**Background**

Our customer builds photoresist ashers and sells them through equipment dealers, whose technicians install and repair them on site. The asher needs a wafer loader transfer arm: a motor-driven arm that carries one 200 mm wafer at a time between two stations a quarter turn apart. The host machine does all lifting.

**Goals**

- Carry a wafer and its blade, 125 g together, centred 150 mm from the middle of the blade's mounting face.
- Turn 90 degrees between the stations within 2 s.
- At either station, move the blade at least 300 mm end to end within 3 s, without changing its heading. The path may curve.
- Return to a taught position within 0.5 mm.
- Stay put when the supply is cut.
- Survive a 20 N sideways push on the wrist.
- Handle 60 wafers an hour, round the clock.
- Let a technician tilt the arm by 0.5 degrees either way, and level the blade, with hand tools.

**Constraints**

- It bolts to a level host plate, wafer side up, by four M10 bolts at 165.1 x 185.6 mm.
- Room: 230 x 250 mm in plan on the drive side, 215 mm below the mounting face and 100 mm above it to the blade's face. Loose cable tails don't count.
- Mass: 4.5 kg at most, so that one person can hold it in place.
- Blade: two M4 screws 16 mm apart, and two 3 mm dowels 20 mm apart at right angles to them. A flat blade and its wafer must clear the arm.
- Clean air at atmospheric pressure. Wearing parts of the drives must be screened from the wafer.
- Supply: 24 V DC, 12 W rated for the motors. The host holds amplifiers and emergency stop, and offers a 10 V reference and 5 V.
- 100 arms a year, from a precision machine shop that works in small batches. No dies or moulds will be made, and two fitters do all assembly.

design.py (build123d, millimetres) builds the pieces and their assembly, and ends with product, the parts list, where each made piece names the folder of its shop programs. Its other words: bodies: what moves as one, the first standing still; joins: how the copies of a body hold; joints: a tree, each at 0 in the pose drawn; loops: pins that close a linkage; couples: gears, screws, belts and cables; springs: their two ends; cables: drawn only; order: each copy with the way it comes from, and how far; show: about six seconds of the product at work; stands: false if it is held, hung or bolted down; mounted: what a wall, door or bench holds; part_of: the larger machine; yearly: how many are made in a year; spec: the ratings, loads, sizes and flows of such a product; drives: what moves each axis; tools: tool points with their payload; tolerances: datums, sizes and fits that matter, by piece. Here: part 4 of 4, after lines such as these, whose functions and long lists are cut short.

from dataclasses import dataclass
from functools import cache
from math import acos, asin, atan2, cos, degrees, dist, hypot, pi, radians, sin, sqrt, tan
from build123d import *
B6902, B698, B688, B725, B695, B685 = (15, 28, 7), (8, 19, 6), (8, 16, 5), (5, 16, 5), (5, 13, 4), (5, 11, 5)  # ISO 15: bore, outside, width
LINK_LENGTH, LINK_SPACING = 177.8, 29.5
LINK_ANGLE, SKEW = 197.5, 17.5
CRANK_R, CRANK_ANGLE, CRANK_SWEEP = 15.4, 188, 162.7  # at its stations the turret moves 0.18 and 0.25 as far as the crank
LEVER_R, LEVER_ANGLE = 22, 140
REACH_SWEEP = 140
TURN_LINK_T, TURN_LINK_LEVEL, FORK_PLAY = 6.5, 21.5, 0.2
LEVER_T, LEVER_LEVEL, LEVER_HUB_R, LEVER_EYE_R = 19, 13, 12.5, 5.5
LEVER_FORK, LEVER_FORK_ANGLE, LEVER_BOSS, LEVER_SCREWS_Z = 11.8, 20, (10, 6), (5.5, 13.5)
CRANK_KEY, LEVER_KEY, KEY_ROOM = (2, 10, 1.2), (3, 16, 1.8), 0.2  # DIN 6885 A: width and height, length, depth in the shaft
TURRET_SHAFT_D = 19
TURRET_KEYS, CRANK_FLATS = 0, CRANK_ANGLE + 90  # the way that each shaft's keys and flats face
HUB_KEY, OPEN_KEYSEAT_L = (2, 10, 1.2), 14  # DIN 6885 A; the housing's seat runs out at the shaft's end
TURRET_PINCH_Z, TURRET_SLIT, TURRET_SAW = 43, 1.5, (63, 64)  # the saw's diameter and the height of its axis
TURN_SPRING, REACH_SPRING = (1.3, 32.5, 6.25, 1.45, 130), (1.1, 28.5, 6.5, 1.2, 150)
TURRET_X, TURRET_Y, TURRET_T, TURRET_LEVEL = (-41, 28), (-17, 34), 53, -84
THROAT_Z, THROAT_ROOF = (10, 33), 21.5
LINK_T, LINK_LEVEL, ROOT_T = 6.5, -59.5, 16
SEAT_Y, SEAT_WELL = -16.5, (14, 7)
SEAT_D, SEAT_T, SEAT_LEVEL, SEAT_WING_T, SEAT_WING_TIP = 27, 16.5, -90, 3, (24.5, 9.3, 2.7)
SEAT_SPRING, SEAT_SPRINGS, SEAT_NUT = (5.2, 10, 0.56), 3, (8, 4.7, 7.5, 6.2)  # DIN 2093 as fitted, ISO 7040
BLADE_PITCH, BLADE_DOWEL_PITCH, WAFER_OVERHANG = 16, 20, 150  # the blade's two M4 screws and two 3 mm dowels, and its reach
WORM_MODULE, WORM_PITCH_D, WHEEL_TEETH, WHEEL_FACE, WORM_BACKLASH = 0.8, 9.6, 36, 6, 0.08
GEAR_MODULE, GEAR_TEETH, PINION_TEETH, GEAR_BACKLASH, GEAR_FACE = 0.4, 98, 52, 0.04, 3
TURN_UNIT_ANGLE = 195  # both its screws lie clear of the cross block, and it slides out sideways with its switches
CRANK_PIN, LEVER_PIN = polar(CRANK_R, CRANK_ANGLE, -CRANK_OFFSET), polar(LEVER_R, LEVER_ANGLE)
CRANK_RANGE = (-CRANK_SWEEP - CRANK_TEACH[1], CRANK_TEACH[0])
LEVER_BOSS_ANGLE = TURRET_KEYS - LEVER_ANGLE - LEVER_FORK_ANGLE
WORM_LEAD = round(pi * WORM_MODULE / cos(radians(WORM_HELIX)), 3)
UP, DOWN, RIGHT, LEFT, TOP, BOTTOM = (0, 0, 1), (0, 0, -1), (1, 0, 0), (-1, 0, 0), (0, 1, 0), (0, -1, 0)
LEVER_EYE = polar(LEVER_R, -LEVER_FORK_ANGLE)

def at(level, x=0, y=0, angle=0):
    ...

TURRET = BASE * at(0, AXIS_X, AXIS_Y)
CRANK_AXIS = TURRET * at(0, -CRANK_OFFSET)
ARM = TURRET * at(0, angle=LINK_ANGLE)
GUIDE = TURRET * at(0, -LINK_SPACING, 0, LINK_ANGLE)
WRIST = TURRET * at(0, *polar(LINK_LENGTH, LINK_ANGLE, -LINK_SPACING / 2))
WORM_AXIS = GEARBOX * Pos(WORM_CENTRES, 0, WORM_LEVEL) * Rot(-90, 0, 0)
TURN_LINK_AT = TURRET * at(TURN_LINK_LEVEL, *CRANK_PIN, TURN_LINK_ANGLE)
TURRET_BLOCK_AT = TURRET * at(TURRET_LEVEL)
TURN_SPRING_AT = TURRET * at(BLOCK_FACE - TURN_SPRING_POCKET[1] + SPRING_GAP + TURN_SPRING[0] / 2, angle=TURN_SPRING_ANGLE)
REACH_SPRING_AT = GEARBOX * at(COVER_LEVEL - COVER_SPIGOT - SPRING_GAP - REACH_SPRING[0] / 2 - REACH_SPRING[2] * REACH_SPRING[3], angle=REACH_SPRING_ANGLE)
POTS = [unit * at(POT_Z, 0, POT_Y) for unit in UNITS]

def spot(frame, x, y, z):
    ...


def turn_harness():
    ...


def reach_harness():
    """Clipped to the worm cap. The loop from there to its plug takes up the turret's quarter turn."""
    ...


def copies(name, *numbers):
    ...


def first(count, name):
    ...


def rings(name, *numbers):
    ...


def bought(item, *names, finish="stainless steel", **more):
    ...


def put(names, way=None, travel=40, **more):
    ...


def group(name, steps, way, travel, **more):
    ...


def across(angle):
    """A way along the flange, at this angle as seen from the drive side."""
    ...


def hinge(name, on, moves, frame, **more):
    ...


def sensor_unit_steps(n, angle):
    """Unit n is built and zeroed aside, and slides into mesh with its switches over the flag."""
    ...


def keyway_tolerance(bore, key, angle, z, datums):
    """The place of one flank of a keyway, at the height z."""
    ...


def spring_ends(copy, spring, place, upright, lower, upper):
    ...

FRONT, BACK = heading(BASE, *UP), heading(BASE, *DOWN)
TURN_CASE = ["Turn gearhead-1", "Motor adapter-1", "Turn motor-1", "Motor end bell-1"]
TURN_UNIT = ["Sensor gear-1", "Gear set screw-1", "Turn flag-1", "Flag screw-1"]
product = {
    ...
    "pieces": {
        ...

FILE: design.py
        **bought("disc spring DIN 2093 10 x 5.2 x 0.5, free height 0.75, 325 N at 0.56 mm", "Seat spring", material="stainless spring steel 301"),
        **bought("wave spring washer 10.5 x 12.8, free height 1.8, 15 N at 1 mm", "Small wave washer", material="spring steel"),
        **bought("wave spring washer 21.5 x 27.7, free height 3, 65 N at 2 mm", "Large wave washer", material="spring steel"),
        **bought("disc spring DIN 2093 23 x 12.2 x 1.25, free height 1.85, 1630 N at 1.55 mm", "Clutch spring", finish="blackened steel", material="spring steel"),
        **bought("ISO4035 M12x1", "Clutch nut"),  # with this fine pitch it is sold as ISO 8675
        **bought("coiled spring pin ISO 8750 2.5 x 14", "Hub pin", material="stainless spring steel 301"),
        **bought("coiled spring pin ISO 8750 2 x 8", "Worm pin", material="stainless spring steel 301"),
        **bought("bearing shim 13 x 15.8 x 0.5, picked to take up the worm's end float", "Worm shim", material="stainless steel 304"),
        **bought("split lock washer DIN 127 M4", "Lock washer", material="stainless steel 304"),
        **bought("split lock washer DIN 127 M3", "End lock washer", material="stainless steel 304"),
        **bought("heavy washer DIN 7349 M4", "Jack washer", material="stainless steel 304"),
        **bought("large washer 3.2 x 12 x 1.5", "End washer", material="stainless steel 304"),
        **bought("large washer ISO 7093 M3", "Retainer washer", material="stainless steel 304"),
        **bought("ISO7089 M3", "Shoulder washer"), **bought("ISO7089 M4", "Bracket washer", "Clip washer"), **bought("ISO7089 M5", "Seat washer"), **bought("ISO7040 M5", "Seat nut"), **bought("ROD M5x32", "Seat stud"),
        **bought("ISO2338 3x8", "Deck dowel", "Cheek dowel", "Bracket dowel", "Seat dowel"), **bought("ISO2338 4x8", "Wrist dowel"), **bought("ISO2338 4x14", "Crank pin"), **bought("ISO2338 4x18", "Lever pin"),
        **bought("ISO4762 M2x6", "Switch screw"), **bought("ISO4762 M2x8", "Turn gearhead screw"), **bought("ISO4762 M2x8", "Motor cap screw", finish="blackened steel"),
        **bought("ISO7380 M2.5x4", "Flag screw"), **bought("ISO4762 M2.5x6", "Cleat screw"), **bought("ISO4762 M2.5x10", "Slip coupling screw"), **bought("ISO4762 M2x16", "Reach gearhead screw"), **bought("ISO4762 M2.5x25", "Levelling screw"),
        **bought("ISO4762 M3x6", "Shoulder screw"), **bought("ISO4762 M3x8", "End screw", "Brake screw"), **bought("ISO4762 M3x10", "Wrist screw"), **bought("ISO4762 M3x16", "Deck screw"), **bought("ISO4762 M3x25", "Carrier screw"),

        **bought("ISO4762 M4x16", "Motor plate screw"), **bought("ISO4762 M4x20", "Bracket screw", "Link clamp screw"), **bought("ISO4762 M4x25", "Shield screw"), **bought("ISO4762 M4x30", "Jack lock screw"),
        **bought("ISO10642 M3x8", "Cover screw"), **bought("ISO10642 M4x14", "Cheek screw"), **bought("ISO7380 M3x6", "Retainer screw"), **bought("ISO10642 M3x10", "Worm cap screw"),
        **bought("ISO7380 M4x10", "Turn clip screw"), **bought("ISO7380 M4x16", "Reach clip screw"),
        **bought("ISO4026 M2.5x3", "Gear set screw", "Pinion set screw"), **bought("ISO4026 M3x3", "Pin plug", finish="brass"), **bought("ISO4026 M3x4", "Coupling set screw", "Brake set screw"), **bought("ISO4026 M3x12", "Blade rest screw"),
        **bought("ISO4026 M4x4", "Crank set screw"), **bought("ISO4026 M4x5", "Lever set screw"), **bought("ISO4026 M4x6", "Link set screw"), **bought("ISO4762 M5x25", "Turret clamp screw"),
        **bought("nylon P-clip 7 mm for M4", "Cable clip", finish="clear", material="PA6"),
        **bought("adhesive cable tie mount 12.7 x 12.7", "Tie mount", finish="#e8e4cc plastic", material="ABS"),
        **bought("cable tie 2.5 mm, blue", "Mount tie", finish="#1a2fc0 plastic", material="PA6", flexible=True),
        **bought("cable tie 2.5 mm", "Harness tie", "Lead tie", "Motor tie", finish="black plastic", material="PA6", flexible=True),
        **bought("12-way keyed nylon plug with 0.093 inch crimp pins, 8 A", "Sensor plug", finish="#dcdcc0 plastic", material="PA6", grams=9),
        **bought("15-way keyed nylon plug with 0.093 inch crimp pins, 8 A", "Reach plug", finish="#dcdcc0 plastic", material="PA6", grams=11),
        **bought("6-way keyed nylon plug with 0.093 inch crimp pins, 8 A", "Motor plug", finish="#dcdcc0 plastic", material="PA6", grams=5),
    },
    "bodies": {
        "frame": [],
        "crank": ["Crank shaft-1", "Crank-1", "Crank key-1", "Crank set screw-1", "Crank pin-1", *first(2, "Crank bearing inner"), "Slip coupling-1", *first(2, "Slip coupling screw"), "Turn output shaft-1", "Crank brake hub-1", "Brake set screw-1", *TURN_UNIT],
        "turn link": ["Turn link-1", *first(2, "Link bush")],
        "turn pinion": ["Sensor pinion-1", "Pinion set screw-1", "Potentiometer shaft-1"],
        "turret": [
            "Turret shaft-1", *first(2, "Turret bearing inner"), "Turret sleeve-1", "Housing sleeve-1", "Turn lever-1", "Lever key-1", "Lever pin-1", *first(2, "Lever set screw"), "Turret block-1", *first(2, "Turret clamp screw"), *first(2, "Hub key"), "Turn arbor-1",
            "Arm bearing outer-1", "Shoulder bearing outer-1", "Guide bearing outer-1", *first(6, "Retainer washer"), *first(6, "Retainer screw"), *first(2, "Reach stop pin"), *first(2, "Long stop buffer"), "Reach spring-1",
            "Worm housing-1", *first(2, "Worm bearing outer"), "Worm shim-1", "Worm cap-1", *first(2, "Worm cap screw"), "Housing cover-1", *first(3, "Cover screw"), "Wheel bearing outer-1",
            "Reach gearhead-1", "Reach motor-1", *first(2, "Reach gearhead screw"), "Motor shield-1", *first(2, "Shield screw"),
            *copies("Spacer", 3, 4), "Sensor carrier-2", *copies("Carrier screw", 3, 4), "Potentiometer-2", *copies("Servo cleat", 4, 5, 6), *copies("Cleat screw", 4, 5, 6),
            *copies("Optical switch", 3, 4), *copies("Switch screw", 5, 6, 7, 8), *copies("Harness tie", 4, 5, 6, 7, 8), "Lead tie-1", "Cable clip-2", "Clip washer-2", "Reach clip screw-1",
        ],
        "worm": ["Worm shaft-1", "Worm-1", "Worm pin-1", *first(2, "Worm bearing inner"), "Coupling-1", *first(2, "Coupling set screw"), "Reach output shaft-1"],
        "main link": [
            "Reach shaft-1", "Main link-1", "Link clamp screw-1", "Link set screw-1", "Wrist pin-1", "Pin plug-1", *copies("Wrist bearing inner", 2, 4), "Arm bearing inner-1", "Wheel bearing inner-1",
            "Worm wheel-1", "Wheel hub-1", "Hub pin-1", "Clutch plate-1", "Clutch spring-1", "Clutch nut-1", "Reach arbor-1", "Sensor gear-2", "Gear set screw-2", "Reach flag-1", "Flag screw-2", "End washer-1", "End lock washer-1", "End screw-1",
        ],
        "reach pinion": ["Sensor pinion-2", "Pinion set screw-2", "Potentiometer shaft-2"],
        "guide link": ["Guide link-1", "Shoulder pin-1", "Shoulder washer-1", "Shoulder screw-1", "Guide pin-1", "Shoulder bearing inner-1", "Guide bearing inner-1", *copies("Wrist bearing inner", 1, 3)],
        "wrist": ["Wrist plate-1", "Wrist body-1", *first(4, "Wrist bearing outer"), *first(2, "Wrist dowel"), *first(2, "Wrist screw"), *first(3, "Levelling screw"), *first(2, "Blade rest screw"), *first(2, "Seat dowel"), "Blade seat-1", "Seat stud-1", "Seat washer-1", *first(SEAT_SPRINGS, "Seat spring"), "Seat nut-1"],
    },
    # Set screws, levelling and rest screws, clip screws, the shoulder screw, the seat stud and the clutch nut go in with removable thread lock
    "joins": [
        *[[a, b, "press"] for names, b in [
            (["Turret bearing outer-1", "Crank bearing outer-1", *first(4, "Deck dowel")], "Deck-1"),
            ([*first(4, "Cheek dowel"), *first(2, "Bracket dowel"), *first(2, "Crank stop pin")], "Cross block-1"),
            (copies("Bracket dowel", 3, 4), "Motor bracket-1"),
            (["Reach shaft-1", "Wheel hub-1"], "Hub pin-1"),
            (["Worm shaft-1", "Worm-1"], "Worm pin-1"),
            (["Crank pin-1"], "Crank-1"),
            (first(2, "Link bush"), "Turn link-1"),
            (["Lever pin-1"], "Turn lever-1"),
            (first(2, "Turret bearing inner"), "Turret shaft-1"),
            (["Arm bearing outer-1", "Shoulder bearing outer-1", "Guide bearing outer-1", *first(2, "Reach stop pin")], "Turret block-1"),
            (["Wheel bearing outer-1"], "Housing cover-1"),
            (["Wrist pin-1"], "Main link-1"),
            (["Guide pin-1"], "Guide link-1"),
            ([*first(2, "Wrist bearing outer"), *first(2, "Wrist dowel"), *first(2, "Seat dowel")], "Wrist body-1"),
            (copies("Wrist bearing outer", 3, 4), "Wrist plate-1"),
        ] for a in names],
        # The small inner rings slide on with 0.02 of play, so that no press goes through their balls, and are fixed with removable retaining compound.
        # The worm's far ring is left a plain slip fit against its shoulder, so that the worm screws out past the wheel without it
        *[[a, b, "glue"] for names, b in [
            (first(2, "Crank bearing inner"), "Crank shaft-1"),
            (["Arm bearing inner-1"], "Reach shaft-1"),
            (["Worm bearing inner-2"], "Worm shaft-1"),
            (["Guide bearing inner-1"], "Shoulder pin-1"),
            (copies("Wrist bearing inner", 1, 3), "Guide pin-1"),
            (copies("Wrist bearing inner", 2, 4), "Wrist pin-1"),
        ] for a in names],
        ["Hub key-2", "Turret shaft-1", "glue"],  # retaining compound keeps it in its open seat
        *[[buffer, pin, "press"] for buffer, pin in zip(first(2, "Stop buffer") + first(2, "Long stop buffer"), first(2, "Crank stop pin") + first(2, "Reach stop pin"))],
        *[[hub, "Turret shaft-1", "clamp"] for hub in ("Turret block-1", "Worm housing-1")],
        *[["Slip coupling-1", shaft, "clamp"] for shaft in ("Crank shaft-1", "Turn output shaft-1")],
        ["Main link-1", "Reach shaft-1", "clamp"],
        ["Motor shield-1", "Reach motor-1", "clamp"],
        *[[mount, "Flange-1", "glue"] for mount in first(2, "Tie mount")],
        *[[tie, mount, "tie"] for tie, mount in zip(first(2, "Mount tie"), first(2, "Tie mount"))],
        ["Motor tie-1", "Motor adapter-1", "tie"],
    ],
    "joints": [
        hinge("turn crank", "frame", "crank", CRANK_AXIS, range=list(CRANK_RANGE), holds_by=["Crank brake-1", "Crank brake hub-1"]),
        hinge("crank pin", "crank", "turn link", TURN_LINK_AT),
        hinge("turn", "frame", "turret", TURRET),
        hinge("turn sensor", "frame", "turn pinion", POTS[0]),
        hinge("reach", "turret", "main link", TURRET_BLOCK_AT * at(THROAT_Z[1]), range=[0, REACH_SWEEP]),
        hinge("worm", "turret", "worm", WORM_AXIS),
        hinge("reach sensor", "turret", "reach pinion", POTS[1]),
        hinge("guide", "turret", "guide link", GUIDE * at(LINK_LEVEL)),
        hinge("wrist", "main link", "wrist", ARM * at(LINK_LEVEL, LINK_LENGTH)),
    ],
    "loops": [
        {"between": ["turn link", "turret"], "at": list(spot(TURRET, *LEVER_PIN, TURN_LINK_LEVEL)), "axis": list(FRONT)},
        {"between": ["guide link", "wrist"], "at": list(spot(GUIDE, LINK_LENGTH, 0, LINK_LEVEL)), "axis": list(FRONT)},
    ],
    "couples": [
        {"follows": "worm", "drive": "reach", "ratio": -WHEEL_TEETH, "between": ["Worm-1", "Worm wheel-1"]},
        {"follows": "turn sensor", "drive": "turn crank", "ratio": -GEAR_TEETH / PINION_TEETH, "between": ["Sensor pinion-1", "Sensor gear-1"]},
        {"follows": "reach sensor", "drive": "reach", "ratio": -GEAR_TEETH / PINION_TEETH, "between": ["Sensor pinion-2", "Sensor gear-2"]},
    ],
    "springs": [
        spring_ends("Turn spring-1", TURN_SPRING, TURN_SPRING_AT, True, "frame", "turret"),
        spring_ends("Reach spring-1", REACH_SPRING, REACH_SPRING_AT, False, "main link", "turret"),
    ],
    "drives": [  # the crank brake and the turn spring take 0.36 N m at most of the turn's 0.7
        {"joint": "turn crank", "by": ["Turn gearhead-1", "Turn output shaft-1"], "rated": 0.7, "peak": 1.0, "speed": 120},
        {"joint": "reach", "by": ["Reach gearhead-1", "Reach output shaft-1"], "rated": 1.5, "peak": 2.5, "speed": 60},
    ],
    "tools": [{"on": "Blade seat-1", "at": list(spot(WRIST, 0, SEAT_Y, SEAT_LEVEL)), "payload_kg": 0.125}],  # a 200 mm wafer and its blade
    # The host holds the amplifiers, their fuses and the stop circuit; its emergency stop cuts the 24 V and shorts both motors.
    # The crank brake then holds the turn, and the worm the reach. Rails from the host:
    #   24 V to each motor (red, blue) from its own H-bridge, limited to what the gearing bears at peak:
    #     turn 0.25 A on the motor plug, reach 0.5 A on the reach plug
    #   10 V reference, 2 mA, to each potentiometer, the wiper back to a 16-bit input: grey cables, three cores and a screen
    #   5 V, 20 mA to each optical switch (red, black), its output and return (white, green) to an input that says that the
    #     crank or main link is within 5 to 12 degrees of that end
    #   The turn's sensors fill the 12 ways of the sensor plug; the reach's, with its motor, take 14 of the reach plug's 15.
    "cables": [*turn_harness(), *reach_harness()],
    "order": [
        put(["Deck-1"]),
        put(first(4, "Deck dowel") + first(4, "Jack screw"), FRONT),
        put(rings("Turret bearing"), FRONT),
        put(rings("Crank bearing"), FRONT),
        *group("crank shaft", [put(["Crank shaft-1"]), put(["Sensor gear-1"], BACK), put(["Gear set screw-1"], across(CRANK_FLATS), 10), put(["Turn flag-1"], FRONT, 90), put(["Flag screw-1"], FRONT)], FRONT, 40),
        put(["Crank key-1"], across(CRANK_FLATS), 10),
        put(["Turret shaft-1"], FRONT, 130), put(["Lever key-1"], across(TURRET_KEYS), 10),
        *group("crank and rocker", [
            put(["Turn link-1"]), put(first(2, "Link bush"), FRONT),
            put(["Crank-1"], across(270)), put(["Crank pin-1"], FRONT),
            put(["Turn lever-1"], across(LEVER_ANGLE + LEVER_FORK_ANGLE + 180)), put(["Lever pin-1"], FRONT),
        ], FRONT, 80),
        put(["Crank set screw-1"], across(CRANK_FLATS), 10),
        put(first(2, "Lever set screw"), across(TURRET_KEYS), 10),
        put(rings("Turret bearing", 2), FRONT), put(rings("Crank bearing", 2), FRONT), put(["Large wave washer-1", "Small wave washer-1"], FRONT),
        *group("bridge", [
            put(["Cross block-1"]), put(first(2, "Bracket dowel"), UP),
            *[step for k in (1, 2) for step in group(f"crank stop {k}", [put(copies("Crank stop pin", k)), put(copies("Stop buffer", k), FRONT, 10)], BACK, 20)],
            put(copies("Cheek dowel", 1, 2), LEFT), put(["Left cheek-1"], LEFT), put(copies("Cheek screw", 1, 2), LEFT),
            put(copies("Cheek dowel", 3, 4), RIGHT), put(["Right cheek-1"], RIGHT), put(copies("Cheek screw", 3, 4), RIGHT),
        ], FRONT, 110),
        put(first(4, "Deck screw"), BACK),
        *sensor_unit_steps(1, TURN_UNIT_ANGLE),
        put(["Flange-1"], FRONT, 100),
        put(first(4, "Jack washer"), BACK), put(first(4, "Jack lock screw"), BACK),
        put(["Turret sleeve-1"], BACK), put(["Hub key-1"], across(TURRET_KEYS), 10),
        put(["Housing sleeve-1"], FRONT), put(["Turn arbor-1"], FRONT), put(["Turn spring-1"], FRONT),
        *group("turret block", [
            put(["Turret block-1"]), put(rings("Shoulder bearing"), BACK, 50),
            # Each stop is laid in the throat, and pressed flush by a bar that passes through it
            *[step for k in (1, 2) for step in group(f"reach stop {k}", [put(copies("Reach stop pin", k)), put(copies("Long stop buffer", k), BACK, 21)], None, 0, path=[list(FRONT * 11), list(across(270) * 35)])],
            *group("guide link", [put(["Guide link-1"]), put(["Guide pin-1"], BACK)], across(LINK_ANGLE), 40),
            put(["Shoulder pin-1"], BACK, 50), put(["Shoulder washer-1"], FRONT, 20), put(["Shoulder screw-1"], FRONT, 25),
            put(rings("Guide bearing"), BACK), put(rings("Arm bearing"), BACK), put(first(4, "Retainer washer"), BACK), put(first(4, "Retainer screw"), BACK),
        ], BACK, 40),
        put(["Turret clamp screw-1"], LEFT, 60),
        *group("main link", [put(["Main link-1"]), put(["Wrist pin-1"], BACK), put(["Pin plug-1"], FRONT)], across(LINK_ANGLE + 90), 45),
        # The housing, and later its cover, is set on its spring's leg, and turned clockwise through the preload before its key or screws go in
        *group("worm housing", [put(["Worm housing-1"]), put(rings("Worm bearing"), across(SKEW + 90), 50)], FRONT, 60),
        put(["Hub key-2"], FRONT), put(["Turret clamp screw-2"], across(SKEW + 180), 26),
        put(["Crank brake-1", "Crank brake hub-1"], FRONT), put(first(2, "Brake screw"), FRONT), put(["Brake set screw-1"], across(CRANK_FLATS), 10),
        *group("reach shaft", [
            put(["Reach shaft-1"]), put(["Wheel hub-1"], FRONT), put(["Hub pin-1"], across(LINK_ANGLE + 90), 15),
            put(["Worm wheel-1"], FRONT), put(["Clutch plate-1"], FRONT), put(["Reach spring-1"], FRONT), put(["Clutch spring-1"], FRONT), put(["Clutch nut-1"], FRONT), put(["Reach arbor-1"], FRONT),
        ], FRONT, 190),
        put(["Link set screw-1"], across(LINK_ANGLE + 90), 25),
        *group("cover", [put(["Housing cover-1"]), put(rings("Wheel bearing"), FRONT), put(copies("Retainer washer", 5, 6), FRONT), put(copies("Retainer screw", 5, 6), FRONT)], FRONT, 30),
        put(first(3, "Cover screw"), FRONT),
        put(["Sensor gear-2"], FRONT), put(["Reach flag-1"], FRONT), put(["Flag screw-2", "End washer-1"], FRONT), put(["End lock washer-1"], FRONT), put(["End screw-1"], FRONT),
        put(["Gear set screw-2"], across(LINK_ANGLE + 90), 10),
        put(["Link clamp screw-1"], across(LINK_ANGLE + 90), 25),  # with the link pushed against the shaft's shoulder
        *group("worm", [put(["Worm shaft-1"]), put(["Worm-1"], across(SKEW + 90)), put(["Worm pin-1"], across(SKEW), 10)], across(SKEW + 90), 60, lead=WORM_LEAD, at=list(WORM_AXIS.position)),
        put(rings("Worm bearing", 2), across(SKEW + 90)), put(["Worm shim-1"], across(SKEW + 90)), put(["Worm cap-1"], across(SKEW + 90)), put(first(2, "Worm cap screw"), across(SKEW + 90)),
        *group("reach motor", [put(["Reach gearhead-1", "Reach motor-1", "Reach output shaft-1"]), put(["Coupling-1"], across(SKEW + 90)), put(["Coupling set screw-1"], across(SKEW), 10)], across(SKEW - 90), 40),
        put(["Coupling set screw-2"], across(SKEW), 20),
        put(first(2, "Reach gearhead screw"), across(SKEW - 90), 50),
        put(["Motor shield-1"], across(SKEW - 90), 36), put(first(2, "Shield screw"), across(SKEW + 180), 30),
        *group("motor bracket", [put(["Motor bracket-1"]), put(copies("Bracket dowel", 3, 4), FRONT)], UP, 40),
        put(first(2, "Bracket washer"), UP), put(first(2, "Lock washer"), UP), put(first(2, "Bracket screw"), UP),
        *sensor_unit_steps(2, SKEW),
        *group("turn motor", [
            put([*TURN_CASE, "Turn output shaft-1"]), put(["Motor cap-1"], FRONT), put(first(2, "Motor cap screw"), FRONT),
            put(["Motor plate-1"], BACK), put(first(4, "Turn gearhead screw"), BACK), put(["Slip coupling-1"], BACK), put(["Slip coupling screw-2"], across(CRANK_FLATS), 20),
        ], FRONT, 80),
        put(copies("Bracket washer", 3, 4), FRONT), put(copies("Lock washer", 3, 4), FRONT), put(first(2, "Motor plate screw"), FRONT),
        put(["Slip coupling screw-1"], across(CRANK_FLATS), 20),
        *group("wrist body", [put(["Wrist body-1"]), put(rings("Wrist bearing", 1), FRONT), put(rings("Wrist bearing", 2), FRONT), put(first(2, "Wrist dowel"), FRONT), put(first(2, "Seat dowel"), BACK), put(first(2, "Blade rest screw"), FRONT)], BACK, 30),
        *group("wrist plate", [put(["Wrist plate-1"]), put(rings("Wrist bearing", 3), FRONT), put(rings("Wrist bearing", 4), FRONT)], FRONT, 20),
        put(first(2, "Wrist screw") + first(3, "Levelling screw"), FRONT),
        *group("blade seat", [put(["Blade seat-1"]), put(["Seat stud-1"], FRONT)], BACK, 40),
        put(["Seat washer-1"], FRONT), *[put([spring], FRONT) for spring in first(SEAT_SPRINGS, "Seat spring")], put(["Seat nut-1"], FRONT),
        put(["Tie mount-1"], UP, 10), put(["Tie mount-2"], RIGHT, 10),
        put(["Cable clip-1"], DOWN, 10), put(["Clip washer-1"], DOWN, 10), put(["Turn clip screw-1"], DOWN, 15),
        put(["Cable clip-2"], across(SKEW + 90), 10), put(["Clip washer-2"], across(SKEW + 90), 10), put(["Reach clip screw-1"], across(SKEW + 90), 20),
        put(["Cable clip-3"], FRONT, 10), put(["Clip washer-3"], FRONT, 10), put(["Turn clip screw-2"], FRONT, 15),
        put(["Sensor plug-1", "Reach plug-1", "Motor plug-1"], UP, 10),
        put([*first(2, "Mount tie"), *first(9, "Harness tie"), "Lead tie-1", "Motor tie-1"], in_place="tied"),
    ],
    "show": [
        {"move": {"turn crank": -CRANK_SWEEP}, "seconds": 1.5},
        {"move": {"reach": 105}, "seconds": 1.8},
        {"move": {"reach": 0}, "seconds": 1.8},
        {"move": {"turn crank": 0}, "seconds": 1.5},
    ],
    "tolerances": {
        "Turret block": keyway_tolerance(B6902[0], HUB_KEY, TURRET_KEYS, TURRET_PINCH_Z, [(0, B6902[0], TURRET_T), (0, 0, TURRET_PINCH_Z), (-LINK_SPACING, 0, B695[2] / 2)]),
        "Turn lever": keyway_tolerance(TURRET_SHAFT_D, LEVER_KEY, LEVER_BOSS_ANGLE, LEVER_T / 2, [(0, TURRET_SHAFT_D / 2 + 1, 0), (0, 0, LEVER_T / 2), (*LEVER_EYE, LEVER_T - 1)]),
    },
    "spec": {
        "grams": 3800, "volts": 24, "watts": 12,
        "work": [{"drive": "turn crank", "by": "motor", "out": "turn", "travel": 90}],
        "loads": [  # wafer and blade, overhung as in service; and a hand on the wrist, up to the clutch's slip
            {"on": "Blade seat-1", "newtons": 1.25, "way": list(FRONT), "at": list(spot(WRIST, 0, SEAT_Y + WAFER_OVERHANG, SEAT_LEVEL))},
            {"on": "Wrist body-1", "newtons": 20, "way": list(across(LINK_ANGLE + 90)), "at": list(spot(WRIST, 0, SEAT_Y, LINK_LEVEL))},
        ],
    },
}
